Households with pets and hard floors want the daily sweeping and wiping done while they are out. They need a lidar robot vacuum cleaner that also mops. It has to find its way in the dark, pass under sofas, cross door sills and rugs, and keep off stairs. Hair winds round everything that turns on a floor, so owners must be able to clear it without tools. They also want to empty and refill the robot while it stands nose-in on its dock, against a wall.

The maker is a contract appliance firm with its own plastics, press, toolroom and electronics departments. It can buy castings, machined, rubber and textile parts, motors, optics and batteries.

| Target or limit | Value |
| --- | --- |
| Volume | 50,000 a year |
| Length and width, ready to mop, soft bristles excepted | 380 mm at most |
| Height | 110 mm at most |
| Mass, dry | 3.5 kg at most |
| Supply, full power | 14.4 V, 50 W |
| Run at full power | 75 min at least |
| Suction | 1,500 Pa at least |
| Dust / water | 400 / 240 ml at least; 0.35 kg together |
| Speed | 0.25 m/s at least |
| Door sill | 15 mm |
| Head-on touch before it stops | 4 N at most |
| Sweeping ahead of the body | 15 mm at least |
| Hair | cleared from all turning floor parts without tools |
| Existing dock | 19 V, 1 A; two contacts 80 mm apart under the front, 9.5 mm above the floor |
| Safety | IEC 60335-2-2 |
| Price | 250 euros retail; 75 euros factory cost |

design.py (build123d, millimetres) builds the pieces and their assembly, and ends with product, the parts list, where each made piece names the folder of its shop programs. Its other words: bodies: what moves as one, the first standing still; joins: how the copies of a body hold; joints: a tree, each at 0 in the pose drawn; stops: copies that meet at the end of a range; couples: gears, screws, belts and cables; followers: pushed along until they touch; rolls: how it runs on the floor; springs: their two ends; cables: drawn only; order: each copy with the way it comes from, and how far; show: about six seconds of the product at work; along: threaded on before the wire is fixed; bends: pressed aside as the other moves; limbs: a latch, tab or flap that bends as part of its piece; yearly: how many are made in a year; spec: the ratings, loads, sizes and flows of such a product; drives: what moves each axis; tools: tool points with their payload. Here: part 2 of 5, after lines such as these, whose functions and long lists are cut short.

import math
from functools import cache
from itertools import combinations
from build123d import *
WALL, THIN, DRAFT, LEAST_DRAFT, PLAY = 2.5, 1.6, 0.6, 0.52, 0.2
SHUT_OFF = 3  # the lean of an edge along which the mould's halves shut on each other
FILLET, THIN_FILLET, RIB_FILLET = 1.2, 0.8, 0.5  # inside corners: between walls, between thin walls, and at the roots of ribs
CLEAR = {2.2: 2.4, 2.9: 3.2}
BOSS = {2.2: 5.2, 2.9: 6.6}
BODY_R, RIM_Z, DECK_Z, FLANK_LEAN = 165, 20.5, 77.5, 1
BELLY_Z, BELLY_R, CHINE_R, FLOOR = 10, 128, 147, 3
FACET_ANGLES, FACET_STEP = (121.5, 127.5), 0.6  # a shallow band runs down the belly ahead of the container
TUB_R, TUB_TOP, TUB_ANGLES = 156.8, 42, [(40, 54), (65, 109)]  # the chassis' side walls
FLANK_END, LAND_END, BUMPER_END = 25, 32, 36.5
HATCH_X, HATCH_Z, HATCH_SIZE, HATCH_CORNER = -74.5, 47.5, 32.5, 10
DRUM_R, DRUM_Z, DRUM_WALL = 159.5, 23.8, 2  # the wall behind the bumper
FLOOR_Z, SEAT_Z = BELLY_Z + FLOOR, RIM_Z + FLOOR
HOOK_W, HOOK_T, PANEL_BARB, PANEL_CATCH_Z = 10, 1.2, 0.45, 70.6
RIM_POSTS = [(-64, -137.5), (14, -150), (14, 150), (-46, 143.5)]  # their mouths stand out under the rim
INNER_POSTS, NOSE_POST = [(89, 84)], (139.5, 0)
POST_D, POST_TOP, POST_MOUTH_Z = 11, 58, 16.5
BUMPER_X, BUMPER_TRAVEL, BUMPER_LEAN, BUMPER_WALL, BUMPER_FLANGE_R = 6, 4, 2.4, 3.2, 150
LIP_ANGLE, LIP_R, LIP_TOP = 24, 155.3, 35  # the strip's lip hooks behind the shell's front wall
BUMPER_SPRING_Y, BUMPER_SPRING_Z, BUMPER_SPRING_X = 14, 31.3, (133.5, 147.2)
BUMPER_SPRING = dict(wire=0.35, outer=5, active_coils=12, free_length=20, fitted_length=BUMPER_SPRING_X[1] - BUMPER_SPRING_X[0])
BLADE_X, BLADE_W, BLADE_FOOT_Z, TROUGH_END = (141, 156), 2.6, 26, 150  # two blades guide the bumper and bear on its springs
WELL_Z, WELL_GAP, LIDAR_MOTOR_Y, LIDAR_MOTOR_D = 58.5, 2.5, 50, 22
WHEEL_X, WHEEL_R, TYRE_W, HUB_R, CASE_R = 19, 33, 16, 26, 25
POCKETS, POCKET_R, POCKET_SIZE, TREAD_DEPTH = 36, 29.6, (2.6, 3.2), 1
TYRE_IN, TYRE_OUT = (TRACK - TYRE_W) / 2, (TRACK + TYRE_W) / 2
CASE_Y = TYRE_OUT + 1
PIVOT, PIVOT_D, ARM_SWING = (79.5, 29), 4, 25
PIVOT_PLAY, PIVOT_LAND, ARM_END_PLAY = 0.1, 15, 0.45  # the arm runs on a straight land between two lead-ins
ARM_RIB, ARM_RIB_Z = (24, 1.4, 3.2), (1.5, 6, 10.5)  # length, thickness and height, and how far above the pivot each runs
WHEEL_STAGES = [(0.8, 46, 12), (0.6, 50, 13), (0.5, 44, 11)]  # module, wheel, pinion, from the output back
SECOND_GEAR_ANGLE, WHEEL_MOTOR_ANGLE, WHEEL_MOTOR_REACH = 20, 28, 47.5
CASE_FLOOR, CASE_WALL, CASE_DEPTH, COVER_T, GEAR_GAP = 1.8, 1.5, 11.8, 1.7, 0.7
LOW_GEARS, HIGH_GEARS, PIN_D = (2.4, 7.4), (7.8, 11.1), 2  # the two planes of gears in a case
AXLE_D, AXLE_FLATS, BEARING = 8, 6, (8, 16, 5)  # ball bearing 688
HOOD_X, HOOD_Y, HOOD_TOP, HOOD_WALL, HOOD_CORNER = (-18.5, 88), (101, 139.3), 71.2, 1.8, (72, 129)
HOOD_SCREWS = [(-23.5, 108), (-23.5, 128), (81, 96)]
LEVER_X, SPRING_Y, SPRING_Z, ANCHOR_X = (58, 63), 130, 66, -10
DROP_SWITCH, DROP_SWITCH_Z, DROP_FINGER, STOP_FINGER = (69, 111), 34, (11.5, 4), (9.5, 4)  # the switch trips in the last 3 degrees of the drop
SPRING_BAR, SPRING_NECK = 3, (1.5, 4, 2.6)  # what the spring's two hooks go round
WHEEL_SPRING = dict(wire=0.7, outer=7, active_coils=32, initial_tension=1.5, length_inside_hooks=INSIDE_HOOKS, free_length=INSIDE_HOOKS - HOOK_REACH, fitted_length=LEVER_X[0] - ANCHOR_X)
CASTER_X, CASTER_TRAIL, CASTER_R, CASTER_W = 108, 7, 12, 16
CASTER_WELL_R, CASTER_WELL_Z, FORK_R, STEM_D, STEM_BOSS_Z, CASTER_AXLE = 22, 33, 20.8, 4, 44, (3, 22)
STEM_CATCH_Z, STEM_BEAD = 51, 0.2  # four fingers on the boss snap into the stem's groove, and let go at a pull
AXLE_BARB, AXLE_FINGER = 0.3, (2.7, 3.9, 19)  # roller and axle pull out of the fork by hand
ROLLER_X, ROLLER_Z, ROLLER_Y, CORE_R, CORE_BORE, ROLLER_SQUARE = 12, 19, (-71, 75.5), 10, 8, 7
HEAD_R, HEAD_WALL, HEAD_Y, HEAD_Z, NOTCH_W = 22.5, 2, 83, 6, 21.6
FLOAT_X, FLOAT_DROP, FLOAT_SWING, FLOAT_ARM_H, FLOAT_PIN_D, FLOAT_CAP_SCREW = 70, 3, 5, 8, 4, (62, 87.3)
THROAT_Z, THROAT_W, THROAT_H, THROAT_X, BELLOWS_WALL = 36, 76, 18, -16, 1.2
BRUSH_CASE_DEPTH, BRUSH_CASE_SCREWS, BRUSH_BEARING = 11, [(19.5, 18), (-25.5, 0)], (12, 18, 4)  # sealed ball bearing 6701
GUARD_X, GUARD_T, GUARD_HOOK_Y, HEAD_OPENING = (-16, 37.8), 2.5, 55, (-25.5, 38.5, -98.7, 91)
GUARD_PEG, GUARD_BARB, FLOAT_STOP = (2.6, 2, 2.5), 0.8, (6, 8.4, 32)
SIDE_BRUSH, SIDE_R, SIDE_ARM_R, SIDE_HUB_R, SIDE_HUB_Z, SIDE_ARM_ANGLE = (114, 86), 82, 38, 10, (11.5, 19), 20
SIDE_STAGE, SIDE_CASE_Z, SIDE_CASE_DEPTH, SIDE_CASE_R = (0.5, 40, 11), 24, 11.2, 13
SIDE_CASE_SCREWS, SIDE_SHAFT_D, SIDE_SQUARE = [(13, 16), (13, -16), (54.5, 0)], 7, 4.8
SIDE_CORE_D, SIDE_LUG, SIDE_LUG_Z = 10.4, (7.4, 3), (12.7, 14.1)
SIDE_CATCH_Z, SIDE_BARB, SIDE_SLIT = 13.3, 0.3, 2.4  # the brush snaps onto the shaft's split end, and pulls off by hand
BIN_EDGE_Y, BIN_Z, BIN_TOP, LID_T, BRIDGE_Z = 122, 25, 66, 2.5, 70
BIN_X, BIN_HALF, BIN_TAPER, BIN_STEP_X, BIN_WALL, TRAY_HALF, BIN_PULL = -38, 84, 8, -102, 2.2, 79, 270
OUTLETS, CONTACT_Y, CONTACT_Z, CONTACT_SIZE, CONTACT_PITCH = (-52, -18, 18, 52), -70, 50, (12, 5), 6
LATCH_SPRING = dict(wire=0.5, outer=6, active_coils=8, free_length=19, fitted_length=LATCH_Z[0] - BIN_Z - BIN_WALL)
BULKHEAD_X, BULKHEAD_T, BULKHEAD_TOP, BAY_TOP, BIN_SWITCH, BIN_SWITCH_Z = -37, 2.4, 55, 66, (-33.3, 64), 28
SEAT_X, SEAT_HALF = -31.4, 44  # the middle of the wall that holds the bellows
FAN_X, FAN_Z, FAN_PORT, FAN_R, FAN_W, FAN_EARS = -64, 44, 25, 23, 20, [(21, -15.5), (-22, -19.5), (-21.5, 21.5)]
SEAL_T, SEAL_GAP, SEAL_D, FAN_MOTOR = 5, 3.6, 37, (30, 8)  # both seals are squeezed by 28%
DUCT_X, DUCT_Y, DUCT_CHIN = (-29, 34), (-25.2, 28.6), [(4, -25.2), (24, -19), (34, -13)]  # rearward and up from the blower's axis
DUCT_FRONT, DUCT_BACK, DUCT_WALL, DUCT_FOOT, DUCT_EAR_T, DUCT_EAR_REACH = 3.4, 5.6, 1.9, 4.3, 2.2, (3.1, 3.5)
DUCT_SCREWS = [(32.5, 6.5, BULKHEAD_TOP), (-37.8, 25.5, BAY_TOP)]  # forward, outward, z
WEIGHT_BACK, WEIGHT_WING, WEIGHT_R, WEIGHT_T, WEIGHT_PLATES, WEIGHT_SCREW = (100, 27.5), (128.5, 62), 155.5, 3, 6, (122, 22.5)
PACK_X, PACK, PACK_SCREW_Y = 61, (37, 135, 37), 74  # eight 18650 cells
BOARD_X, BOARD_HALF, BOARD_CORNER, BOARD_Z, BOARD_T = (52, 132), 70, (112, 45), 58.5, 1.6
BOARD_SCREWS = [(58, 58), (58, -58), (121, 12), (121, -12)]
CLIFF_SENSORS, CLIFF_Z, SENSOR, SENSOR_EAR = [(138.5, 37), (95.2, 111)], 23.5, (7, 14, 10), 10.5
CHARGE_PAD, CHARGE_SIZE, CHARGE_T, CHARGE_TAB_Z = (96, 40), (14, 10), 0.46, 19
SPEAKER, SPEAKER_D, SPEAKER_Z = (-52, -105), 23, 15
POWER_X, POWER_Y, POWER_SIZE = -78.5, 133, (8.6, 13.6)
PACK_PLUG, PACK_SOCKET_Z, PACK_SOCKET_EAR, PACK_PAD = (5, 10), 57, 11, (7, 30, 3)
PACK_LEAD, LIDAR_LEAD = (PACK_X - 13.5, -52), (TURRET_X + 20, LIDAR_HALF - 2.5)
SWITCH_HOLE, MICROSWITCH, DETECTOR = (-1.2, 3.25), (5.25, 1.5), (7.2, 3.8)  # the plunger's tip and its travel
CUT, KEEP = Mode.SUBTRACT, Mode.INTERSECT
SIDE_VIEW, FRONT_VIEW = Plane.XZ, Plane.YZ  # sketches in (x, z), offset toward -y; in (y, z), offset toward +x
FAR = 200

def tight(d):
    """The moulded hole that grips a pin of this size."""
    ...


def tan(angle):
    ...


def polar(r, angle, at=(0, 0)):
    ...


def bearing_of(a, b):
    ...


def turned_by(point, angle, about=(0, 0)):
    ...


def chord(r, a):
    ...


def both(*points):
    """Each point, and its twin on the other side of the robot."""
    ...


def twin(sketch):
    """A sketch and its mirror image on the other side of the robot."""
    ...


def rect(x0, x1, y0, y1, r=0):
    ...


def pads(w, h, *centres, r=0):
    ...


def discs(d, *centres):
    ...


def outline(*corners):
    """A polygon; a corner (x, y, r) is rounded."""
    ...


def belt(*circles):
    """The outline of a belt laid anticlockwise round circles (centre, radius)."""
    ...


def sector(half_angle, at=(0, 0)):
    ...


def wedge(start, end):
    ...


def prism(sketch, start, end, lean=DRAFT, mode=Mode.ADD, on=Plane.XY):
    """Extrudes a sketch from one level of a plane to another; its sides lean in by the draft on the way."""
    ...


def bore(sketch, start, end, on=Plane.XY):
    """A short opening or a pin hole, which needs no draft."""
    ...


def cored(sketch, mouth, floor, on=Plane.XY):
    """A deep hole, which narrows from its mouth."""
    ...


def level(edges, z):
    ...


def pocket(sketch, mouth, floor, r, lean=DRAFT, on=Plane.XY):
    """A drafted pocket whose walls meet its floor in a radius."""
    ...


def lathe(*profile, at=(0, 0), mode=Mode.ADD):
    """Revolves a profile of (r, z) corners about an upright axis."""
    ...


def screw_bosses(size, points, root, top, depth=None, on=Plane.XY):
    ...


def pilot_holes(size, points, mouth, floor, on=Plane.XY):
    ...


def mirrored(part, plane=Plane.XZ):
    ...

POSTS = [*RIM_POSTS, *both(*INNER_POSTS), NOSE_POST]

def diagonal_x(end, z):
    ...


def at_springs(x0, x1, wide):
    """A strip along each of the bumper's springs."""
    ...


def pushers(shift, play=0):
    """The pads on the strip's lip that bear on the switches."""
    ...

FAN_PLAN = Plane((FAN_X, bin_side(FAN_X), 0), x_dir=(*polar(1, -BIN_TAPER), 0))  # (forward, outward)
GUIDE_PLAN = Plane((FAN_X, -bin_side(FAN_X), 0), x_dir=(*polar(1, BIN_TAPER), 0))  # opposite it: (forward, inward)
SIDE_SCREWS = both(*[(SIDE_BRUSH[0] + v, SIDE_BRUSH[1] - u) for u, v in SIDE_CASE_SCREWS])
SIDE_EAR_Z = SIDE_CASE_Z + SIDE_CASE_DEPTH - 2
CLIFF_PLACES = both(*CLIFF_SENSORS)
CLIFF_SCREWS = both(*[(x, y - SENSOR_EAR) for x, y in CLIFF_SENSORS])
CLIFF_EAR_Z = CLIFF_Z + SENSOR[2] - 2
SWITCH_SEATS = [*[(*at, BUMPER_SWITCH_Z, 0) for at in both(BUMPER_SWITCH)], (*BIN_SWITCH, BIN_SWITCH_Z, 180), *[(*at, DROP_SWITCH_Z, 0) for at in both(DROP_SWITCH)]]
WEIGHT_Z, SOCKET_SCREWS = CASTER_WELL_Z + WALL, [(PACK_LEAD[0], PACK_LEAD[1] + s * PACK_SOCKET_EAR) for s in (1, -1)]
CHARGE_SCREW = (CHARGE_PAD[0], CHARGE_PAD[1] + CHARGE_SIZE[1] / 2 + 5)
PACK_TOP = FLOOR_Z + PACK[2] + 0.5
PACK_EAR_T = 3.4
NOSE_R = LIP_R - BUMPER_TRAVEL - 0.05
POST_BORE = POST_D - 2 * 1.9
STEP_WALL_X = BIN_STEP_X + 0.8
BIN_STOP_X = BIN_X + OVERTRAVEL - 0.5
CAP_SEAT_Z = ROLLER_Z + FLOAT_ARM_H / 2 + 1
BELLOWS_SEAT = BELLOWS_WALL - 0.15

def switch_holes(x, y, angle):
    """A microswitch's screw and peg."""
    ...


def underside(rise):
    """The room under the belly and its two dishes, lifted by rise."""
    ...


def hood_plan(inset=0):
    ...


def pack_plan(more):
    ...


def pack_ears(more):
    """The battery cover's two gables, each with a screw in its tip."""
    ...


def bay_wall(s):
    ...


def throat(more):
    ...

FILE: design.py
@cache
def make_chassis():
    hood_screws, cap_screws = both(*HOOD_SCREWS), both(FLOAT_CAP_SCREW)
    with BuildPart() as p:
        # floor, side walls and the posts for the shell
        prism(discs(2 * (BODY_R - WALL - 0.3)), SEAT_Z, BELLY_Z, 2)
        add(underside(FLOOR), mode=KEEP)
        for angles in TUB_ANGLES:
            prism(twin((discs(2 * TUB_R) - discs(2 * (TUB_R - WALL))) & wedge(*angles)), RIM_Z, TUB_TOP)
            fillet(p.edges(Select.NEW).filter_by(lambda edge: edge.length > 2 * WALL), THIN_FILLET)
        prism(rect(STEP_WALL_X, diagonal_x(FLANK_END, SEAT_Z) - 14, -FAR, FAR) + (discs(2 * (DRUM_R - DRUM_WALL - 0.3)) & rect(0, FAR, -FAR, FAR)), TUB_TOP, BELLY_Z, 0, KEEP)
        bore(sector(LIP_ANGLE + 2) - discs(2 * NOSE_R) + pushers(-BUMPER_TRAVEL, 0.4), BELLY_Z, SEAT_Z)  # the nose stops the bumper
        prism(discs(POST_D, *POSTS), BELLY_Z, POST_TOP)
        fillet(p.edges(Select.NEW).filter_by_position(Axis.X, PACK_X, FAR), FILLET)

        # wheel openings, battery well and caster well
        prism(twin(hood_plan(-0.2)), BELLY_Z, SEAT_Z)
        fillet(p.edges(Select.NEW).filter_by_position(Axis.X, -FAR, sum(HOOD_X) / 2), FILLET)
        web_x, web_y = HOOD_SCREWS[2]
        prism(twin(belt(((web_x, web_y), 2.9), ((web_x + 8, web_y - 2.5), 2.9))), FLOOR_Z - 1, SEAT_Z - 1)  # webs from the front bosses to the dishes
        screw_bosses(2.9, hood_screws, FLOOR_Z + 1.5, SEAT_Z, 8.5)
        prism(discs(BOSS[2.9], *hood_screws), BELLY_Z, FLOOR_Z + 1.5, 0)
        prism(pack_plan(3), BELLY_Z, PACK_TOP + WALL)
        fillet(p.edges(Select.NEW), FILLET)
        prism(pack_ears(2), BELLY_Z, BELLY_Z + PACK_EAR_T + 2)
        prism(discs(BOSS[2.2], *both((PACK_X, PACK_SCREW_Y))), FLOOR_Z, 22)
        well_r, toe_r = CASTER_WELL_R + WALL, CASTER_WELL_R + WALL + 2 * FILLET
        lathe((0, BELLY_Z), (toe_r, BELLY_Z), (toe_r, FLOOR_Z), (well_r, FLOOR_Z, FILLET), (well_r - (WEIGHT_Z - FLOOR_Z) * tan(DRAFT), WEIGHT_Z), (0, WEIGHT_Z), at=(CASTER_X, 0))
        prism(discs(STEM_D + 5, (CASTER_X, 0)), CASTER_WELL_Z, STEM_BOSS_Z)
        prism(discs(STEM_D + 2.8, (CASTER_X, 0)), STEM_BOSS_Z - 1, STEM_CATCH_Z + 1)
        prism(twin(belt((WEIGHT_SCREW, BOSS[2.9] / 2 + 0.2), (polar(CASTER_WELL_R + 1, bearing_of((CASTER_X, 0), WEIGHT_SCREW), (CASTER_X, 0)), BOSS[2.9] / 2 + 1))), BELLY_Z, WEIGHT_Z)
        pilot_holes(2.9, both(WEIGHT_SCREW), WEIGHT_Z, WEIGHT_Z - 8)
        screw_bosses(2.2, SOCKET_SCREWS, PACK_TOP + 1, PACK_SOCKET_Z, 5.1)

        # the container's bay
        prism(bay_wall(1) + bay_wall(-1), BELLY_Z, BAY_TOP, LEAST_DRAFT)
        fillet(p.edges(Select.NEW).filter_by(lambda edge: STEP_WALL_X + 0.5 < edge.center().X < BULKHEAD_X and edge.length > 3), FILLET)
        jog = lambda more: rect(BULKHEAD_X if more else -FAR, SEAT_X - BULKHEAD_T / 2 + more, -SEAT_HALF - more, SEAT_HALF + more)
        prism(rect(BULKHEAD_X, BULKHEAD_X + BULKHEAD_T, -BIN_HALF - 3, BIN_HALF + 3) + jog(BULKHEAD_T) - jog(0), BELLY_Z, BULKHEAD_TOP)
        fillet(level(p.edges(Select.NEW), FLOOR_Z), FILLET)
        with BuildPart() as rails:
            prism(twin(rect(STEP_WALL_X, BULKHEAD_X + 1, TRAY_HALF + 0.4, TRAY_HALF + 2.4)), BELLY_Z, RIM_Z)
            chamfer(level(rails.edges(), RIM_Z).filter_by(Axis.X).sort_by(Axis.Y)[1:3], 0.4)  # clears the radius under the tank's shoulder
        fillet(level(p.edges(Select.NEW), FLOOR_Z).filter_by(Axis.X), THIN_FILLET)
        prism(twin(rect(BIN_STOP_X, BULKHEAD_X + 1, 49, 51)), BELLY_Z, BIN_Z - 2)  # stops
        prism(rect(-1.5, 1.5, -2.5, (BIN_TOP - BELLY_Z) * tan(LEAST_DRAFT) - 0.22), BELLY_Z, BULKHEAD_TOP, LEAST_DRAFT, on=GUIDE_PLAN)  # holds the container against the fan's seal
        half, low = THROAT_W / 2 + BELLOWS_SEAT, THROAT_Z - THROAT_H / 2 - BELLOWS_SEAT
        notch = [(s * half, low, 5 + BELLOWS_SEAT) for s in (1, -1)] + [(s * (half + 0.3), BULKHEAD_TOP) for s in (-1, 1)]
        bore(outline(*notch), SEAT_X - 2, SEAT_X + 2, FRONT_VIEW)  # the bellows' groove slides down into it
        prism(pads(9, 14, BIN_SWITCH), BULKHEAD_TOP, BIN_SWITCH_Z, mode=CUT)
        bore(pads(*CONTACT_SIZE, (CONTACT_Y, CONTACT_Z)), BULKHEAD_X - 1, BULKHEAD_X + 4, FRONT_VIEW)
        prism(rect(-SEAL_D / 2 - 2, SEAL_D / 2 + 2, 0, 5), BAY_TOP, FAN_Z - SEAL_D / 2 - 1, mode=CUT, on=FAN_PLAN)
        prism(rect(-4, 26, DUCT_BACK + 0.1, DUCT_BACK + 2.1), BELLY_Z, FAN_Z + DUCT_Y[0] - 0.4, on=FAN_PLAN)  # groove for the fan duct's foot
        ahead, out, _ = DUCT_SCREWS[0]
        prism(rect(ahead - 1.2, ahead + 1.6, out, out - 7) + rect(ahead - 4.4, ahead + 1.6, out - 4.2, out - 7), FLOOR_Z, BULKHEAD_TOP, on=FAN_PLAN)  # ties the duct's front boss to the bulkhead
        for ahead, out, z in DUCT_SCREWS:
            prism(discs(BOSS[2.2] + 0.8, (ahead, out)), BELLY_Z, z, LEAST_DRAFT, on=FAN_PLAN)
            pilot_holes(2.2, [(ahead, out)], z, z - 8.5, FAN_PLAN)

        # posts for the main board
        prism(discs(BOSS[2.9], *BOARD_SCREWS[:2]), PACK_TOP + 1, BOARD_Z)
        prism(discs(8, *BOARD_SCREWS[2:]), CASTER_WELL_Z + 1, BOARD_Z)

        # saddles for the brush head
        prism(twin(rect(FLOAT_X - 4.2, FLOAT_X + 4.2, HEAD_Y + 0.5, HEAD_Y + 7)), BELLY_Z, CAP_SEAT_Z)
        screw_bosses(2.2, cap_screws, FLOOR_Z, CAP_SEAT_Z, 9)
        slot = FLOAT_PIN_D / 2 + 0.1
        side = outline((FLOAT_X - slot - 0.1, CAP_SEAT_Z), (FLOAT_X - slot, ROLLER_Z - slot, 1.9), (FLOAT_X + slot, ROLLER_Z - slot, 1.9), (FLOAT_X + slot + 0.1, CAP_SEAT_Z))
        for s in (1, -1):
            bore(side, s * HEAD_Y, s * (HEAD_Y + 8), SIDE_VIEW)
        prism(pads(3, 4, *both((43, HEAD_Y - 1))), BELLY_Z, turned_by((41.5, ROLLER_Z - FLOAT_ARM_H / 2), FLOAT_DROP, (FLOAT_X, ROLLER_Z))[1] - 0.02)  # it hangs on these over a dip

        # seats for gearboxes, sensors, switches, springs, contacts and the speaker
        for points, top in ((SIDE_SCREWS, SIDE_EAR_Z), (CLIFF_SCREWS, CLIFF_EAR_Z)):
            prism(discs(BOSS[2.2], *points), BELLY_Z, top)
            pilot_holes(2.2, points, top, top - 8.8)
        prism(pads(SENSOR[0] + 3.4, SENSOR[1] + 2.6, *CLIFF_PLACES), BELLY_Z, CLIFF_Z + 3)
        for x, y, z, angle in SWITCH_SEATS:
            screw, peg = switch_holes(x, y, angle)
            prism(discs(BOSS[2.2], screw) + discs(4.4, peg), BELLY_Z, z)
            prism(discs(2.1, peg), z, z + 3)
            pilot_holes(2.2, [screw], z, z - 8)
        prism(pads(2.4, 2.8, *[(BULKHEAD_X + BULKHEAD_T, y) for _, y in switch_holes(*BIN_SWITCH, 0)]), BELLY_Z, BIN_SWITCH_Z)  # webs to the bulkhead
        (x0, x1), d = BUMPER_SPRING_X, BUMPER_SPRING["outer"]
        prism(at_springs(x0 - 2, TROUGH_END, d + 4), BELLY_Z, WEIGHT_Z)  # troughs, which the weights close
        cored(at_springs(x0 - 0.05, x1 + 0.5, d + 0.5), WEIGHT_Z, BUMPER_SPRING_Z - chord(d / 2, BLADE_W / 2 + 0.3))  # their front ends keep the springs until the strip is on
        cored(at_springs(x0 - 0.05, BLADE_X[1], BLADE_W + 0.65), WEIGHT_Z, BELLY_Z)
        screw_bosses(2.2, both(CHARGE_SCREW), FLOOR_Z - 0.6, CHARGE_TAB_Z)
        prism(discs(SPEAKER_D + 3, SPEAKER), BELLY_Z, SPEAKER_Z + 3)
        prism(discs(SPEAKER_D + 0.2, SPEAKER), SPEAKER_Z + 3, SPEAKER_Z, mode=CUT)
        prism(discs(SPEAKER_D - 2, SPEAKER), SPEAKER_Z, FLOOR_Z, mode=CUT)
        prism(rect(POWER_X - 8, RIM_POSTS[0][0], -POWER_Y - 0.3, -POWER_Y + 2), BELLY_Z, POST_TOP - 1)

        # the underside, and all that opens into it
        add(underside(0), mode=CUT)
        with BuildPart(mode=CUT):
            add(underside(FACET_STEP))
            prism(twin(wedge(*FACET_ANGLES) & (discs(2 * CHINE_R + 10) - discs(2 * BELLY_R - 10))), BELLY_Z, SEAT_Z, 0, KEEP)
        prism(discs(POST_D - 0.4, *RIM_POSTS), SEAT_Z - 1, POST_MOUTH_Z, 3)
        prism(discs(POST_BORE, *POSTS), BELLY_Z, POST_TOP - WALL, 0.55, CUT)
        bore(discs(CLEAR[2.9], *POSTS), POST_TOP - WALL, POST_TOP)
        shelf = pads(BOSS[2.2] + 1.2, 2 * (DROP_SWITCH[1] - HOOD_Y[0] + 6.5), (DROP_SWITCH[0] + SWITCH_HOLE[0], HOOD_Y[0]))  # under the drop switch
        prism(twin(hood_plan(HOOD_WALL - 0.15) - shelf), BELLY_Z, SEAT_Z, mode=CUT)
        cored(pads(2.8, 12, *both((DROP_SWITCH[0] + SWITCH_HOLE[0], DROP_SWITCH[1] - 1.5))), BELLY_Z, SEAT_Z - 2)
        cored(discs(BOSS[2.9] - 2.6, *both(WEIGHT_SCREW)), BELLY_Z, WEIGHT_Z - 10)
        pocket(pack_plan(0.8), BELLY_Z, PACK_TOP, FILLET)
        prism(pack_ears(0), BELLY_Z, BELLY_Z + PACK_EAR_T, mode=CUT)
        pilot_holes(2.2, both((PACK_X, PACK_SCREW_Y)), BELLY_Z, 22)
        pilot_holes(2.9, BOARD_SCREWS, BOARD_Z, BOARD_Z - 7)
        bore(pads(PACK_PLUG[0] + 2, PACK_PLUG[1] + 2, PACK_LEAD, r=0.5), PACK_TOP, PACK_TOP + WALL)
        pocket(discs(2 * CASTER_WELL_R, (CASTER_X, 0)), BELLY_Z, CASTER_WELL_Z, FILLET)
        prism(discs(4.6, *BOARD_SCREWS[2:]), CASTER_WELL_Z, BOARD_Z - 10.5, mode=CUT)
        r, neck, catch, top = STEM_D / 2 + 0.05, STEM_D / 2 - STEM_BEAD, STEM_CATCH_Z, STEM_CATCH_Z + 1
        lathe((0, CASTER_WELL_Z), (r, CASTER_WELL_Z), (r, catch - 0.5), (neck, catch - 0.25), (neck, catch + 0.25), (r, catch + 0.5), (r, top), (0, top), at=(CASTER_X, 0), mode=CUT)
        cored(pads(1, 9, (CASTER_X, 0)) + pads(9, 1, (CASTER_X, 0)), top, STEM_BOSS_Z)  # parts the four fingers
        bore(rect(*HEAD_OPENING, 2), BELLY_Z, FLOOR_Z + 0.5)
        bore(rect(-FAR, BIN_STOP_X, -TRAY_HALF - 0.4, TRAY_HALF + 0.4), BELLY_Z, FLOOR_Z + 2)
        bore(discs(SIDE_SHAFT_D + 4, *both(SIDE_BRUSH)), RIM_Z, SEAT_Z)
        prism(pads(SENSOR[0] + 0.3, SENSOR[1] + 0.3, *CLIFF_PLACES), CLIFF_Z + 3, BELLY_Z, LEAST_DRAFT, CUT)
        bore(pads(CHARGE_SIZE[0] + 0.4, CHARGE_SIZE[1] + 0.4, *both(CHARGE_PAD)), BELLY_Z, FLOOR_Z + 1)
        bore(pads(2.6, SPEAKER_D, *[(SPEAKER[0] + 4 * k, SPEAKER[1]) for k in (-1.5, -0.5, 0.5, 1.5)]) & discs(SPEAKER_D - 2.4, SPEAKER), BELLY_Z, SPEAKER_Z)
        bore(pads(*POWER_SIZE, (POWER_X, HATCH_Z)), POWER_Y - 3, POWER_Y + 1, SIDE_VIEW)
    return p.part


@cache
def make_battery_cover():
    with BuildPart() as p:
        prism(pack_plan(0.6), BELLY_Z, BELLY_Z + 2)
        prism(pack_ears(-PLAY) - pack_plan(0.3), BELLY_Z, BELLY_Z + PACK_EAR_T)
        prism(twin(rect(PACK_X - PACK[0] / 2, PACK_X + PACK[0] / 2, PACK[1] / 2 - 12, PACK[1] / 2 + 0.5)), BELLY_Z + 2, FLOOR_Z)  # the pack's ends lie on these
        prism(pads(PACK[0] - 1, 1.2, *both((PACK_X, 22))), BELLY_Z + 2, FLOOR_Z)
        prism(pads(1.4, PACK[1] - 2, *[(PACK_X + s * (PACK[0] / 2 - 0.3), 0) for s in (1, -1)]), BELLY_Z + 2, FLOOR_Z + 3.5)  # stiffening rims, beside the lower cells
        bore(discs(CLEAR[2.2], *both((PACK_X, PACK_SCREW_Y))), BELLY_Z, BELLY_Z + PACK_EAR_T)
        bore(discs(4.6, *both((PACK_X, PACK_SCREW_Y))), BELLY_Z, BELLY_Z + 1.9)
    return p.part


@cache
def make_battery_pad():
    with BuildPart() as p:
        prism(pads(*PACK_PAD[:2], r=1), 0, PACK_PAD[2], 0)
    return p.part


@cache
def make_nose_weight():
    (back, half), (wing, span), (x, y) = WEIGHT_BACK, WEIGHT_WING, CLIFF_SENSORS[0]
    with BuildSketch() as plan:
        add((rect(back, FAR, -half, half) + rect(wing, FAR, -span, span)) & discs(2 * WEIGHT_R))
        notches = rect(0, CASTER_X + 6, -6, 6) + rect(NOSE_POST[0] - 6, FAR, -7.6, 7.6) + twin(rect(wing, x + 3, y - 3, y + 3))  # caster's stem; shell's post and nose sensor; cliff sensors' leads
        add(notches, mode=CUT)
        fillet(plan.vertices(), 2)
    with BuildPart() as p:
        prism(plan.sketch - discs(8.8, *BOARD_SCREWS[2:]) - discs(CLEAR[2.9] + 0.2, *both(WEIGHT_SCREW)), 0, WEIGHT_T, 0)
    return p.part


CHARGE_DROP, CHARGE_BEND_R, CHARGE_LEG, CHARGE_TAB = 0.5, 0.5, 3, 8.5


@cache
def make_charging_contact():
    t, r, half = CHARGE_T, CHARGE_BEND_R, CHARGE_SIZE[1] / 2
    top = CHARGE_TAB_Z - BELLY_Z + CHARGE_DROP
    with BuildPart() as p:
        section = outline((-half, CHARGE_LEG), (-half, 0, r + t), (half, 0, r + t), (half, top, r), (half + CHARGE_TAB, top), (half + CHARGE_TAB, top + t),
                          (half - t, top + t, r + t), (half - t, t, r), (-half + t, t, r), (-half + t, CHARGE_LEG))
        prism(section, -CHARGE_SIZE[0] / 2, CHARGE_SIZE[0] / 2, 0, on=FRONT_VIEW)
        bore(discs(CLEAR[2.2], (0, CHARGE_SCREW[1] - CHARGE_PAD[1])), top, top + t)
    return p.part


# ---------------------------------------------------------------- caster, about its swivel

FORK_TOP, CHEEK_Y, STEM_HEAD, STEM_SEAT_Z = CASTER_WELL_Z - 1.2, (CASTER_W / 2 + 0.5, CASTER_W / 2 + 3), (6, 1.2), 26.5


@cache
def make_caster_fork():
    skirt_z, x = CASTER_R + 3, -CASTER_TRAIL
    with BuildPart() as p:
        lathe((0, FORK_TOP), (FORK_R - 0.3, FORK_TOP, 3), (FORK_R, skirt_z), (FORK_R - 1.6, skirt_z), (FORK_R - 1.9, FORK_TOP - 2, 1.4), (0, FORK_TOP - 2))
        with BuildPart() as cheeks:
            prism(outline((x - 9, FORK_TOP - 1), (x - 7, skirt_z), (x - 4, CASTER_R - 5, 3), (x + 5, CASTER_R - 5, 3), (x + 19, skirt_z), (x + 20, FORK_TOP - 1)), -FORK_R, FORK_R, 0, on=SIDE_VIEW)
            prism(twin(rect(-FAR, FAR, CHEEK_Y[0] - 0.2, CHEEK_Y[1] + 0.2)), FORK_TOP - 1, 0, mode=KEEP)
            prism(discs(3 * FORK_R), FORK_TOP - 2, FORK_TOP - 1, 0)
            fillet(level(cheeks.edges(Select.NEW), FORK_TOP - 2), FILLET)
            prism(discs(2 * FORK_R - 2), 0, FORK_TOP, 0, KEEP)
        prism(discs(STEM_D + 4), FORK_TOP - 1, STEM_SEAT_Z)
        prism(discs(STEM_D + 5), FORK_TOP, CASTER_WELL_Z)  # thrust face
        bore(discs(STEM_D + 0.1), STEM_SEAT_Z, CASTER_WELL_Z)  # it turns on the stem
        near, far, root = AXLE_FINGER
        seat, barb = tight(CASTER_AXLE[0]) / 2, CASTER_AXLE[0] / 2 - AXLE_BARB  # only the finger has a barb
        throat_z = CASTER_R - chord(seat, barb)
        mouth = outline((x - seat, CASTER_R), (x - seat - 0.9, CASTER_R - 6), (x + barb + 0.5, CASTER_R - 6), (x + barb, throat_z - 0.5), (x + barb, CASTER_R))
        slit = outline((x + near - 0.1, CASTER_R - 6), (x + far + 0.2, CASTER_R - 6), (x + far, root), (x + near, root))  # frees the finger that holds the axle
        bore(discs(2 * seat, (x, CASTER_R)) + mouth + slit, -CHEEK_Y[1] - 1, CHEEK_Y[1] + 1, SIDE_VIEW)
    return p.part


@cache
def make_caster_roller():
    half, r = CASTER_W / 2, CASTER_R
    with BuildPart() as p:
        with BuildSketch(SIDE_VIEW):
            with BuildLine():
                ThreePointArc((r - 2, half - 0.5), (r, 0), (r - 2, 0.5 - half))
                Polyline((r - 2, 0.5 - half), (r - 3.6, 0.5 - half), (r - 3.8, -1), (3.6, -1), (3.4, -half), (1.6, -half), (1.6, half), (3.4, half), (3.6, 1), (r - 3.8, 1), (r - 3.6, half - 0.5), (r - 2, half - 0.5))
            make_face()
        revolve(axis=Axis.Z)
    return p.part


@cache
def make_caster_stem():
    r, neck, catch, seat = STEM_D / 2, STEM_D / 2 - STEM_BEAD, STEM_CATCH_Z, STEM_SEAT_Z - 0.15  # leaves the fork free to turn
    head_z = seat - STEM_HEAD[1]
    with BuildPart() as p:
        lathe((0, head_z), (STEM_HEAD[0] / 2, head_z, 0.3), (STEM_HEAD[0] / 2, seat), (r, seat), (r, catch - 0.55), (neck, catch - 0.35), (neck, catch + 0.35), (r, catch + 0.55), (r, catch + 1), (r - 0.5, catch + 1.8), (0, catch + 1.8))
    return p.part


# ---------------------------------------------------------------- gears and gear cases, about their output axis

SHIFT, BACKLASH, PRESSURE_ANGLE = 0.35, 0.08, 20  # backlash in modules, off each gear


def teeth(module, count, shift):
    """An involute spur gear with one tooth on +x."""
    pressure, pitch_r = math.radians(PRESSURE_ANGLE), module * count / 2
    base_r, root_r, tip_r = pitch_r * math.cos(pressure), pitch_r + module * (shift - 1.25), pitch_r + module * (shift + 1)
    involute = lambda a: math.tan(a) - a
    at_base = (math.pi / 2 + 2 * shift * math.tan(pressure) - BACKLASH) / count + involute(pressure)
    half = lambda r: math.degrees(at_base - involute(math.acos(min(base_r / r, 1))))
    start_r = base_r if base_r > root_r + 0.1 else root_r
    edges = []
    for k in range(count):
        flank_at = lambda r, s, k=k: polar(r, 360 * k / count + s * half(r))
        for s in (-1, 1):
            edges.append(Edge.make_three_point_arc(*(flank_at(r, s) for r in (start_r, (start_r + tip_r) / 2, tip_r))))
            if start_r > root_r:
                edges.append(Edge.make_line(flank_at(root_r, s), flank_at(start_r, s)))
        edges += [Edge.make_line(flank_at(tip_r, -1), flank_at(tip_r, 1)), Edge.make_line(flank_at(root_r, 1), flank_at(root_r, -1, k + 1))]
    with BuildSketch() as s:
        make_face(edges)
    return s.sketch


def wheel_teeth(stage):
    return teeth(stage[0], stage[1], -SHIFT)


def pinion_teeth(stage):
    return teeth(stage[0], stage[2], SHIFT)


def centres(stage):
    return stage[0] * (stage[1] + stage[2]) / 2


def ratio(*stages):
    return math.prod(wheel / pinion for _, wheel, pinion in stages)


def room_r(stage):
    """The radius of a case's room round a stage's wheel."""
    return stage[0] * (stage[1] / 2 + 1 - SHIFT) + GEAR_GAP


def phases(axes, stages, first=0):
    """The angle of each shaft, from the output back to the motor, at which all teeth mesh."""
    angles = [first]
    for a, b, (_, wheel, pinion) in zip(axes, axes[1:], stages):
        line = bearing_of(a, b)
        angles.append(line + 180 + (180 - (angles[-1] - line) * wheel) / pinion)
    return angles


def idler(wheel_stage, wheel_z, pinion_stage, pinion_z):
    with BuildPart() as p:
        prism(wheel_teeth(wheel_stage), *wheel_z, 0)
        prism(pinion_teeth(pinion_stage), *pinion_z, 0)
        bore(discs(PIN_D + 0.12), 0, 20)
    return p.part


def pinion(stage, width, shaft_d):
    with BuildPart() as p:
        prism(pinion_teeth(stage), 0, width, 0)
        bore(discs(shaft_d - 0.04), 0, width)
    return p.part


def motor_holes(at, toward, pitch):
    return [polar(s * pitch / 2, bearing_of(at, toward) + 90, at) for s in (1, -1)]


def flats(d, across):
    return discs(d) & pads(d, across)


# ---------------------------------------------------------------- wheel modules; the right one, about the axle, with z outward

def apex(a, ra, b, rb):
    """The point at ra from a and rb from b, on the right of the line between them."""
    d = math.dist(a, b)
    return polar(ra, bearing_of(a, b) - math.degrees(math.acos((ra * ra + d * d - rb * rb) / (2 * ra * d))), a)


SECOND_AXIS, WHEEL_MOTOR = polar(centres(WHEEL_STAGES[0]), SECOND_GEAR_ANGLE), polar(WHEEL_MOTOR_REACH, WHEEL_MOTOR_ANGLE)
FIRST_AXIS = apex(SECOND_AXIS, centres(WHEEL_STAGES[1]), WHEEL_MOTOR, centres(WHEEL_STAGES[2]))
WHEEL_AXES = [(0, 0), SECOND_AXIS, FIRST_AXIS, WHEEL_MOTOR]
SMALL_MOTOR_D, SMALL_MOTOR_HOLES, SMALL_MOTOR_NOSE = 24.4, 17, 6.4  # 310 and 370 motors
WHEEL_MOTOR_SCREWS = motor_holes(WHEEL_MOTOR, FIRST_AXIS, SMALL_MOTOR_HOLES)
ARM_PIVOT, LUG_END = (PIVOT[0] - WHEEL_X, PIVOT[1] - WHEEL_R), HOOD_Y[0] + HOOD_WALL + ARM_END_PLAY - CASE_Y
LUG_MID = (LUG_END + CASE_FLOOR) / 2
COVER_SCREWS = [polar(22.2, 110), polar(22.2, 200), (35.5, -8.5)]
BEARING_Z = (-3.2, -3.2 + BEARING[2])
STUB_D, HUB_END = 6, TYRE_IN - CASE_Y + 3.5


def wheel_case_circles(more):
    r = 2.4 + more
    return [(COVER_SCREWS[2], 1.4 + more), (FIRST_AXIS, room_r(WHEEL_STAGES[2]) + more), (WHEEL_MOTOR_SCREWS[0], r), (WHEEL_MOTOR, 4 + more), (SECOND_AXIS, room_r(WHEEL_STAGES[1]) + more)]


def wheel_case_plan(more):
    return discs(2 * (CASE_R - CASE_WALL + more)) + belt(*wheel_case_circles(more))


def spring_window(start, end):
    """A window in the lever at the spring's height, between two distances from the lever's rear face."""
    x, z, high = LEVER_X[0] - WHEEL_X, SPRING_Z - WHEEL_R, SPRING_NECK[2]
    return rect(x + start, x + end, z - high / 2, z + high / 2)


NECK_Z = [SPRING_Y - CASE_Y + s * SPRING_NECK[1] / 2 for s in (-1, 1)]


@cache
def make_right_gear_case():
    lever = [x - WHEEL_X for x in LEVER_X]
    with BuildPart() as p:
        body = wheel_case_plan(CASE_WALL + 0.1) + rect(*lever, WHEEL_MOTOR[1] + 2, HOOD_TOP - WHEEL_R - 0.6, 0.8)
        prism(body, CASE_FLOOR, CASE_DEPTH)
        prism(body, CASE_FLOOR, 0)
        prism(belt((ARM_PIVOT, 4.5), (WHEEL_MOTOR, SMALL_MOTOR_D / 2), (FIRST_AXIS, 11)), CASE_FLOOR, 0)
        cored(spring_window(SPRING_NECK[0], SPRING_NECK[0] + 2.1), CASE_DEPTH, NECK_Z[0])  # the spring's hook goes round the neck that these three leave
        cored(spring_window(-1, SPRING_NECK[0] + 1), CASE_DEPTH, NECK_Z[1])
        cored(spring_window(-1, SPRING_NECK[0] + 2), 0, NECK_Z[0])
        pocket(wheel_case_plan(0), CASE_DEPTH, CASE_FLOOR, THIN_FILLET)
        bore(discs(SCREW_HEADS[2][0] + 0.4, *WHEEL_MOTOR_SCREWS), CASE_FLOOR, CASE_FLOOR + THIN_FILLET)  # flat seats for the motor's screws
        screw_bosses(2.2, COVER_SCREWS, CASE_FLOOR, CASE_DEPTH)
        prism(discs(4.4, SECOND_AXIS, FIRST_AXIS), CASE_FLOOR, LOW_GEARS[0] - PLAY)
        bore(discs(tight(PIN_D), SECOND_AXIS, FIRST_AXIS), 0, LOW_GEARS[0])
        prism(discs(BEARING[1] + 4), 0, BEARING_Z[0] - 1.4)
        fillet(level(p.edges(Select.LAST), 0), THIN_FILLET)
        bore(discs(BEARING[1] - 0.08), BEARING_Z[0], CASE_FLOOR)
        bore(discs(BEARING[1] - 2), BEARING_Z[0] - 1.4, BEARING_Z[0])
        bore(discs(SMALL_MOTOR_NOSE + 0.1, WHEEL_MOTOR) + discs(2.2, *WHEEL_MOTOR_SCREWS), 0, CASE_FLOOR + THIN_FILLET)
        prism(discs(9, ARM_PIVOT), 0, LUG_END)
        prism(rect(ARM_PIVOT[0], ARM_PIVOT[0] + STOP_FINGER[0], ARM_PIVOT[1] - STOP_FINGER[1] / 2, ARM_PIVOT[1] + STOP_FINGER[1] / 2), CASE_FLOOR, -5)
        high, thick = DROP_FINGER
        prism(pads(thick + 0.25, high, (ARM_PIVOT[0], ARM_PIVOT[1] + high / 2)), CASE_FLOOR, DROP_SWITCH[1] - CASE_Y - 3)  # presses the drop switch when the wheel hangs free
        length, thick, high = ARM_RIB
        prism(pads(length, thick, *[(ARM_PIVOT[0] - length / 2, ARM_PIVOT[1] + z) for z in ARM_RIB_Z]), 0, -high)  # ribs tie the pivot's lug to the gear room
        r, half = (PIVOT_D + PIVOT_PLAY) / 2, PIVOT_LAND / 2
        lathe((0, LUG_END), (r + 0.1, LUG_END), (r, LUG_MID - half), (r, LUG_MID + half), (r + 0.1, CASE_FLOOR), (0, CASE_FLOOR), at=ARM_PIVOT, mode=CUT)
    return p.part


@cache
def make_left_gear_case():
    return mirrored(make_right_gear_case(), Plane.XY)


def cover_bushes(depth, pins, stub_d):
    """Inside a gear cover: sockets for the idlers' pins and a bush for the output's stub."""
    prism(discs(4.4, *pins) + discs(stub_d + 3.4), depth, depth - 0.5)
    bore(discs(PIN_D + 0.05, *pins) + discs(stub_d + PLAY), depth - 0.5, depth + 0.7)


@cache
def make_right_gear_cover():
    with BuildPart() as p:
        prism(wheel_case_plan(CASE_WALL), CASE_DEPTH, CASE_DEPTH + COVER_T, 10)
        cover_bushes(CASE_DEPTH, WHEEL_AXES[1:3], STUB_D)
        prism(discs(STUB_D + 3.2) - discs(STUB_D + PLAY), CASE_DEPTH - 0.5, HIGH_GEARS[0] + 1, 0)
        bore(discs(CLEAR[2.2], *COVER_SCREWS), CASE_DEPTH, CASE_DEPTH + COVER_T)
    return p.part


@cache
def make_left_gear_cover():
    return mirrored(make_right_gear_cover(), Plane.XY)


PINION_W = 4


@cache
def make_motor_pinion():
    return pinion(WHEEL_STAGES[2], PINION_W, 2)


@cache
def make_first_gear():
    return idler(WHEEL_STAGES[2], (LOW_GEARS[0], LOW_GEARS[0] + 3), WHEEL_STAGES[1], (LOW_GEARS[0] + 3, HIGH_GEARS[1]))


@cache
def make_second_gear():
    return idler(WHEEL_STAGES[1], HIGH_GEARS, WHEEL_STAGES[0], (LOW_GEARS[0], HIGH_GEARS[0]))


@cache
def make_axle_gear():
    low, top = LOW_GEARS
    rim = room_r(WHEEL_STAGES[0]) - 5
    with BuildPart() as p:
        prism(wheel_teeth(WHEEL_STAGES[0]), low, top, 0)
        prism(discs(2 * rim) - discs(AXLE_D + 1), top, low + 2.4, 1, CUT)
        prism(discs(STUB_D), top, CASE_DEPTH + 0.5, 0)
        prism(discs(AXLE_D + 2), low, BEARING_Z[1])
        prism(discs(AXLE_D + 0.04), BEARING_Z[1], BEARING_Z[0], 0)
        prism(flats(AXLE_D - 0.1, AXLE_FLATS), BEARING_Z[0], HUB_END + 2.6, LEAST_DRAFT)  # its gate stands clear of the hub's floor
        pilot_holes(2.9, [(0, 0)], HUB_END, BEARING_Z[0])
        prism(discs(3), CASE_DEPTH + 0.5, BEARING_Z[0] + 1.5, mode=CUT)
    return p.part


HUB_Z = (TYRE_IN - CASE_Y, TYRE_OUT - CASE_Y)
WHEEL_MID = sum(HUB_Z) / 2


@cache
def make_wheel_hub():
    (z0, z1), web = HUB_Z, WHEEL_MID
    with BuildPart() as p:
        lathe((HUB_R - 0.2, z0), (HUB_R, web), (HUB_R - 0.2, z1), (HUB_R - 1.9, z1), (HUB_R - 2.1, web + 1, FILLET), (5.4, web + 1, FILLET), (5.2, BEARING_Z[0]), (0, BEARING_Z[0]),
              (0, HUB_END), (5.3, HUB_END), (5.4, web - 1, FILLET), (HUB_R - 2.1, web - 1, FILLET), (HUB_R - 1.9, z0))
        for k in range(6):
            prism(Rot(0, 0, 60 * k) * rect(5, HUB_R - 1.5, -0.7, 0.7), web, HUB_END + 0.5)
            fillet(p.edges(Select.NEW), RIB_FILLET)
        cored(flats(AXLE_D, AXLE_FLATS + 0.1), BEARING_Z[0], HUB_END + 2)
        bore(discs(CLEAR[2.9]), HUB_END, HUB_END + 2)
    return p.part


@cache
def make_tyre():
    (z0, z1), mid = HUB_Z, WHEEL_MID
    with BuildPart() as p:
        lathe((HUB_R - 0.2, z0), (WHEEL_R - 0.2, z0, 0.8), (WHEEL_R, mid), (WHEEL_R - 0.2, z1, 0.8), (HUB_R - 0.2, z1), (HUB_R, mid))
        for side, face, step in ((1, z1, 0), (-1, z0, 1)):
            with BuildSketch(mode=Mode.PRIVATE) as pockets:
                with PolarLocations(POCKET_R, POCKETS):
                    Rectangle(*POCKET_SIZE)
            prism(pockets.sketch, face, mid + side * 2, 1, CUT)
            with BuildSketch(mode=Mode.PRIVATE) as tread:  # two staggered rows of blocks
                with PolarLocations(WHEEL_R, POCKETS // 2, (step + 0.5) * 360 / POCKETS):
                    Rectangle(2 * TREAD_DEPTH, 2.4)
            prism(tread.sketch, face, mid + side * 0.5, 1, CUT)
    return p.part


def motor_sweep():
    """The wheel motor's axis from the side, raised and dropped."""
    raised = (WHEEL_X + WHEEL_MOTOR[0], WHEEL_R + WHEEL_MOTOR[1])
    return raised, turned_by(raised, ARM_SWING, PIVOT)


HOOD_CEILING, BAR_X = HOOD_TOP - HOOD_WALL, ANCHOR_X - SPRING_BAR / 2

PIN_WALL_Y = (CASE_Y + CASE_FLOOR + 0.4, CASE_Y + CASE_FLOOR + 3.4)


def motor_window():
    """The opening in the left housing's inner wall, in which the motor swings."""
    (raised, dropped), r = motor_sweep(), SMALL_MOTOR_D / 2 + 1
    with BuildPart() as window:
        prism(rect(dropped[0] - r - 0.4, raised[0] + r + 0.4, HOOD_Y[0] - 1, HOOD_Y[0] + HOOD_WALL + 2), SEAT_Z, raised[1] + r, LEAST_DRAFT)
    return window.part


def stop_notch():
    """The notch in the left housing's front wall, whose top is the wheel's lower stop."""
    reach, thick = STOP_FINGER
    stop_z = PIVOT[1] + turned_by((reach, thick / 2), ARM_SWING)[1] - 0.15
    with BuildPart() as notch:
        prism(rect(HOOD_X[1] - 3, HOOD_X[1] + 1, CASE_Y - 6.4, CASE_Y + CASE_FLOOR + 0.6), SEAT_Z, stop_z, SHUT_OFF)
    return notch.part


@cache
def make_left_wheel_housing():
    with BuildPart() as p:
        prism(hood_plan(), SEAT_Z, HOOD_TOP, LEAST_DRAFT)
        for x, y in HOOD_SCREWS:
            prism(belt(((x, y), 3.6), ((max(x, HOOD_X[0] + 1), max(y, HOOD_Y[0] + 1)), 3.6)), SEAT_Z, SEAT_Z + 2)
        pocket(hood_plan(HOOD_WALL), SEAT_Z, HOOD_CEILING, THIN_FILLET, LEAST_DRAFT)
        with BuildPart():  # the pivot's outer wall
            prism(rect(PIVOT[0] - 5, HOOD_X[1], PIN_WALL_Y[0] - 0.4, PIN_WALL_Y[1] + 0.4), HOOD_TOP - 1, SEAT_Z, LEAST_DRAFT)
            prism(hood_plan(1), SEAT_Z, HOOD_TOP, LEAST_DRAFT, KEEP)
        bore(discs(CLEAR[2.9], *HOOD_SCREWS), SEAT_Z, SEAT_Z + 2)
        bore(discs(tight(PIVOT_D), PIVOT), -HOOD_Y[0] + 1, -PIN_WALL_Y[1] - 1, SIDE_VIEW)
        add([motor_window(), stop_notch()], mode=CUT)
        prism(pads(SPRING_BAR + 4, 2, *[(BAR_X, SPRING_Y + s * 5.1) for s in (1, -1)]), HOOD_CEILING, SPRING_Z - SPRING_BAR / 2)  # cheeks for the spring's bar
        bore(rect(BAR_X - SPRING_BAR - 1, LEVER_X[1], SPRING_Y - 4, SPRING_Y + 4) + rect(LEVER_X[0] - 5, LEVER_X[1], CASE_Y - 0.8, SPRING_Y), HOOD_CEILING, HOOD_TOP)  # its front end is the upper stop
        prism(pads(SPRING_BAR, 10, (BAR_X, SPRING_Y)), SPRING_Z + SPRING_BAR / 2, SPRING_Z - SPRING_BAR / 2)
    return p.part


@cache
def make_right_wheel_housing():
    return mirrored(make_left_wheel_housing())


def coil(spring):
    with BuildPart() as p:
        prism(discs(spring["outer"]) - discs(spring["outer"] - 2 * spring["wire"]), 0, spring["fitted_length"], 0)
    return p.part


@cache
def make_wheel_spring():
    return coil(WHEEL_SPRING)


@cache
def make_bumper_spring():
    return coil(BUMPER_SPRING)


@cache
def make_latch_spring():
    return coil(LATCH_SPRING)


# ---------------------------------------------------------------- side brushes, about the brush's axis

SIDE_AXES = [(k * centres(SIDE_STAGE), 0) for k in range(4)]
SIDE_GEAR_W, SIDE_STEP, SIDE_LOW = 2.4, 2.9, 2.1  # each idler stands one step above the last
SIDE_MOTOR_SCREWS = motor_holes(SIDE_AXES[3], SIDE_AXES[2], SMALL_MOTOR_HOLES)
SIDE_HUB_TOP = SIDE_HUB_Z[1] - SIDE_CASE_Z


def side_case_plan(inset=0):
    return belt((SIDE_AXES[0], SIDE_CASE_R - inset), (SIDE_AXES[3], SIDE_CASE_R - inset))


def side_flange():
    return side_case_plan() + [belt((s, 3), ((min(s[0], SIDE_AXES[3][0]), 0), 3.5)) for s in SIDE_CASE_SCREWS]


@cache
def make_side_gear_case():
    with BuildPart() as p:
        prism(side_flange(), SIDE_CASE_DEPTH, SIDE_CASE_DEPTH - 2)
        prism(side_case_plan(), SIDE_CASE_DEPTH, 0)
        pocket(side_case_plan(THIN), SIDE_CASE_DEPTH, CASE_FLOOR, RIB_FILLET)
        prism(discs(SIDE_SHAFT_D + 3.6), 0, SIDE_HUB_TOP + 0.4)
        cored(discs(SIDE_SHAFT_D + PLAY), CASE_FLOOR, SIDE_HUB_TOP)
        prism(discs(4.4, SIDE_AXES[1]), CASE_FLOOR, SIDE_LOW - 0.1)
        prism(discs(4.2, SIDE_AXES[2]), CASE_FLOOR, SIDE_LOW + SIDE_STEP - 0.1)
        bore(discs(tight(PIN_D), *SIDE_AXES[1:3]), 0, SIDE_CASE_DEPTH)
        bore(discs(CLEAR[2.2], *SIDE_CASE_SCREWS), SIDE_CASE_DEPTH - 2, SIDE_CASE_DEPTH)
    return p.part


@cache
def make_side_gear_lid():
    z, top = SIDE_CASE_DEPTH, SIDE_CASE_DEPTH + 2
    with BuildPart() as p:
        prism(side_flange(), z, top)
        prism(side_case_plan(THIN + 0.1) - side_case_plan(THIN + 1.1) - rect(SIDE_AXES[1][0] + 1, FAR, -FAR, FAR), z, z - 1.5)  # locating lip
        prism(discs(3.6, SIDE_AXES[0]), z, SIDE_LOW + SIDE_GEAR_W + PLAY)
        prism(discs(4, SIDE_AXES[1]), z, SIDE_LOW + SIDE_STEP + SIDE_GEAR_W + PLAY)
        prism(discs(4, SIDE_AXES[2]), z, SIDE_LOW + 2 * SIDE_STEP + SIDE_GEAR_W + PLAY)
        bore(discs(PIN_D + 0.05, *SIDE_AXES[1:3]), 0, z + 1)
        bore(discs(2.2, SIDE_AXES[0]), 0, SIDE_LOW + SIDE_GEAR_W + 1)  # the thrust pad is hollow over the gear's gate
        bore(discs(CLEAR[2.2], *SIDE_CASE_SCREWS) + discs(SMALL_MOTOR_NOSE + 0.1, SIDE_AXES[3]) + discs(2.2, *SIDE_MOTOR_SCREWS), z, top)
    return p.part


@cache
def make_side_idler():
    return idler(SIDE_STAGE, (SIDE_STEP, SIDE_STEP + SIDE_GEAR_W), SIDE_STAGE, (0, SIDE_STEP))


SIDE_SOCKET_Z = SIDE_HUB_Z[0] + 3.6


@cache
def make_side_output_gear():
    half, catch, tip = SIDE_SQUARE / 2, SIDE_CATCH_Z - SIDE_CASE_Z, SIDE_HUB_Z[0] + 0.3 - SIDE_CASE_Z
    barb = [(half, catch), (half + SIDE_BARB, catch - SIDE_BARB), (half + SIDE_BARB, catch - SIDE_BARB - 0.2), (half - 0.3, tip)]
    with BuildPart() as p:
        prism(wheel_teeth(SIDE_STAGE), SIDE_LOW, SIDE_LOW + SIDE_GEAR_W, 0)
        prism(discs(SIDE_SHAFT_D + 2), SIDE_LOW, CASE_FLOOR + 0.1, 0)
        prism(discs(SIDE_SHAFT_D), SIDE_LOW, SIDE_HUB_TOP, LEAST_DRAFT)
        prism(pads(SIDE_SQUARE, SIDE_SQUARE, r=0.5), SIDE_HUB_TOP, catch, 0)
        prism(outline(*barb, *[(-x, z) for x, z in reversed(barb)]), -1.8, 1.8, 0, on=SIDE_VIEW)
        cored(pads(SIDE_SLIT, SIDE_SHAFT_D + 1), tip, SIDE_HUB_TOP)  # parts the two fingers
        cored(discs(1.8), SIDE_HUB_TOP, SIDE_LOW + 1)
    return p.part


ARM_LINE = [(SIDE_HUB_R - 2, 16), (22, 14.1), (SIDE_ARM_R, 7)]  # the middle of an arm, (radius, z)
ARM_T, ARM_W, TUFT_GRIP, BRISTLE_D = 3, (7, 5), 6, 1.2


def arm_side(up, down):
    """An arm seen from the side, between heights above and below its middle line."""
    with BuildSketch() as s:
        with BuildLine():
            upper, lower = (ThreePointArc(*[(r, z + dz) for r, z in ARM_LINE]) for dz in (up, -down))
            Line(upper @ 0, lower @ 0)
            Line(upper @ 1, lower @ 1)
        make_face()
    return s.sketch


@cache
def make_bristle_tuft():
    """Five bundles of bristles that fan out from a fused root."""
    with BuildPart() as p:
        prism(arm_side(BRISTLE_D / 2 + 0.2, BRISTLE_D / 2 + 0.2) & rect(SIDE_ARM_R - TUFT_GRIP, FAR, 0, FAR), -1.5, 1.5, 0, on=SIDE_VIEW)
        root = Vector(SIDE_ARM_R - 1, 0, ARM_LINE[2][1] + 0.55)
        for k in range(-2, 3):
            tip = Vector(*polar(SIDE_R, 1.4 * k), BRISTLE_D / 2 + 0.05)
            start = root + Vector(0, 0.4 * k, 0.04 * k)
            path = Edge.make_three_point_arc(start, (start + tip) / 2 - Vector(0, 0, 1.9), tip)
            sweep(Plane(start, z_dir=path % 0) * discs(BRISTLE_D - 0.07 * abs(k)), path)
    return p.part


@cache
def make_side_brush_core():
    """The stiff middle of the hub, which takes the shaft's square and its barbs."""
    (low, top), (reach, wide) = SIDE_HUB_Z, SIDE_LUG
    with BuildPart() as p:
        prism(discs(SIDE_CORE_D), SIDE_LUG_Z[0], top)
        prism(discs(SIDE_CORE_D), SIDE_LUG_Z[0], low)
        with BuildSketch(mode=Mode.PRIVATE) as lugs:
            with PolarLocations(0, 6):
                add(rect(SIDE_CORE_D / 2 - 1, reach, -wide / 2, wide / 2, 0.5))
        prism(lugs.sketch, *SIDE_LUG_Z)
        bore(pads(SIDE_SQUARE + 0.05, SIDE_SQUARE + 0.05, r=0.5), SIDE_CATCH_Z, top)
        bore(discs(SIDE_SHAFT_D), low, SIDE_CATCH_Z)
    return p.part


@cache
def make_side_brush_hub():
    low, top = SIDE_HUB_Z
    with BuildPart() as p:
        lathe((0, low), (SIDE_HUB_R - 1.5, low, 1.5), (SIDE_HUB_R, ARM_LINE[0][1]), (SIDE_HUB_R - 0.6, top), (0, top))
        with BuildPart(mode=Mode.PRIVATE) as arm:
            prism(arm_side(ARM_T / 2, ARM_T / 2), -ARM_W[0], ARM_W[0], 0, on=SIDE_VIEW)
            prism(outline((0, -ARM_W[0] / 2), (SIDE_ARM_R + 1, -ARM_W[1] / 2), (SIDE_ARM_R + 1, ARM_W[1] / 2), (0, ARM_W[0] / 2)), 0, top, 0, KEEP)
            add(make_bristle_tuft(), mode=CUT)
        with PolarLocations(0, 3):
            add(arm.part)
        prism(discs(2 * SIDE_HUB_R - 4.6), top, SIDE_SOCKET_Z, 2, CUT)
        bore(discs(SIDE_CORE_D - 1), low, top)
        add(make_side_brush_core(), mode=CUT)
    return p.part


# ---------------------------------------------------------------- brush head

ROLLER_AXIS = (ROLLER_X, ROLLER_Z)
HEAD_X, BRUSH_CASE_Y = (ROLLER_X - HEAD_R, ROLLER_X + HEAD_R), HEAD_Y + 0.2
HEAD_SCREWS = [(ROLLER_X + u, ROLLER_Z + v) for u, v in BRUSH_CASE_SCREWS]
LUG = 1.2


def arch(r, z0):
    """A round top about the roller's axis, on sides that spread toward z0."""
    spread = (ROLLER_Z - z0) * tan(DRAFT)
    return discs(2 * r, ROLLER_AXIS) + outline((ROLLER_X - r, ROLLER_Z), (ROLLER_X - r - spread, z0), (ROLLER_X + r + spread, z0), (ROLLER_X + r, ROLLER_Z)) & rect(-FAR, FAR, z0, FAR)


@cache
def make_brush_housing():
    z, plan, inner_y = ROLLER_Z, rect(*HEAD_X, -HEAD_Y, HEAD_Y), HEAD_Y - HEAD_WALL
    throat_top = THROAT_Z + THROAT_H / 2
    with BuildPart() as p:
        prism(discs(2 * HEAD_R, ROLLER_AXIS), -FAR, FAR, 0, on=SIDE_VIEW)
        prism(rect(-FAR, FAR, -HEAD_Y, HEAD_Y), z, z + 2 * HEAD_R, mode=KEEP)
        prism(plan, z, HEAD_Z)
        with BuildPart():  # throat
            prism(outline((HEAD_X[0], z), (HEAD_X[0], throat_top + 0.5), (ROLLER_X + 2, throat_top + 0.5, 1.5), (ROLLER_X + 2.4, z)), -FAR, FAR, 0, on=SIDE_VIEW)
            prism(rect(HEAD_X[0], FAR, -THROAT_W / 2 - 0.8, THROAT_W / 2 + 0.8), z, FAR / 2, mode=KEEP)
        prism(throat(0), HEAD_X[0] + 1, THROAT_X, on=FRONT_VIEW)
        fillet(p.edges(Select.NEW).filter_by(Axis.Y).sort_by(Axis.Z)[0], THIN_FILLET)
        rear, front, half = FLOAT_STOP
        lift = turned_by((rear, WELL_Z - WALL - 5), -FLOAT_SWING, (FLOAT_X, z))[1] - (WELL_Z - WALL - 5)
        prism(rect(rear, front, -half, half), throat_top, WELL_Z - WALL - lift - 0.1)  # this rib meets the shell at the top of the float, and spares the arms
        fillet(p.edges(Select.NEW), RIB_FILLET)
        arms = twin(rect(HEAD_X[1] - 8, FLOAT_X + 4, HEAD_Y - 2.4, HEAD_Y))
        lugs = pads(2 * (HEAD_R + LUG), HOOK_W + 2, *both((ROLLER_X, GUARD_HOOK_Y)))
        prism(arms, z, z + FLOAT_ARM_H / 2)
        prism(arms, z, z - FLOAT_ARM_H / 2)
        prism(lugs, z, z - 2, 20)
        prism(discs(FLOAT_PIN_D, (FLOAT_X, z)), HEAD_Y - 1, HEAD_Y + 6.5, 0, on=SIDE_VIEW)
        prism(discs(FLOAT_PIN_D, (FLOAT_X, z)), -HEAD_Y + 1, -HEAD_Y - 6.5, 0, on=SIDE_VIEW)
        (x0, z0), (x1, z1) = HEAD_SCREWS
        r = BOSS[2.2] / 2
        prism(belt(((x1, z1), r), ((x1 + 3.5, z1), r)), BRUSH_CASE_Y, HEAD_Y - 8, 0, on=SIDE_VIEW)
        with BuildPart():
            prism(belt(((x0, z0), r), ((x0 - 0.4, z + 4), r + 0.6)), BRUSH_CASE_Y, HEAD_Y - 9, 0, on=SIDE_VIEW)
            prism(rect(0, FAR, -FAR, 8.2 - HEAD_Y), z, z0 + 5, mode=KEEP)
        with BuildPart(mode=CUT) as tunnel:
            prism(arch(HEAD_R - HEAD_WALL, HEAD_Z), -FAR, FAR, 0, on=SIDE_VIEW)
            prism(rect(-FAR, FAR, -inner_y - 0.3, inner_y + 0.3), HEAD_Z, FAR / 2, mode=KEEP)
            fillet(tunnel.edges().filter_by(lambda edge: abs(edge.center().Y) > 1 and edge.center().Z > HEAD_Z + 1), THIN_FILLET)
        prism(throat(-HEAD_WALL), THROAT_X, ROLLER_X, mode=CUT, on=FRONT_VIEW)
        bore(arch(NOTCH_W / 2, HEAD_Z), -FAR, FAR, SIDE_VIEW)
        pilot_holes(2.2, HEAD_SCREWS, BRUSH_CASE_Y, HEAD_Y - 6.8, SIDE_VIEW)
    return p.part


GUARD_Z, GUARD_WINDOW = HEAD_Z - GUARD_T, (ROLLER_X - 16, ROLLER_X + 16, -HEAD_Y + 8, HEAD_Y - 5)
GUARD_HOOKS = [(ROLLER_X + s * (HEAD_R + LUG + 0.1), y, 90 + s * 90) for s in (1, -1) for y in (GUARD_HOOK_Y, -GUARD_HOOK_Y)]
GUARD_SNAP = (HEAD_Z, ROLLER_Z, GUARD_BARB, 45)  # root, catch, barb, ramp
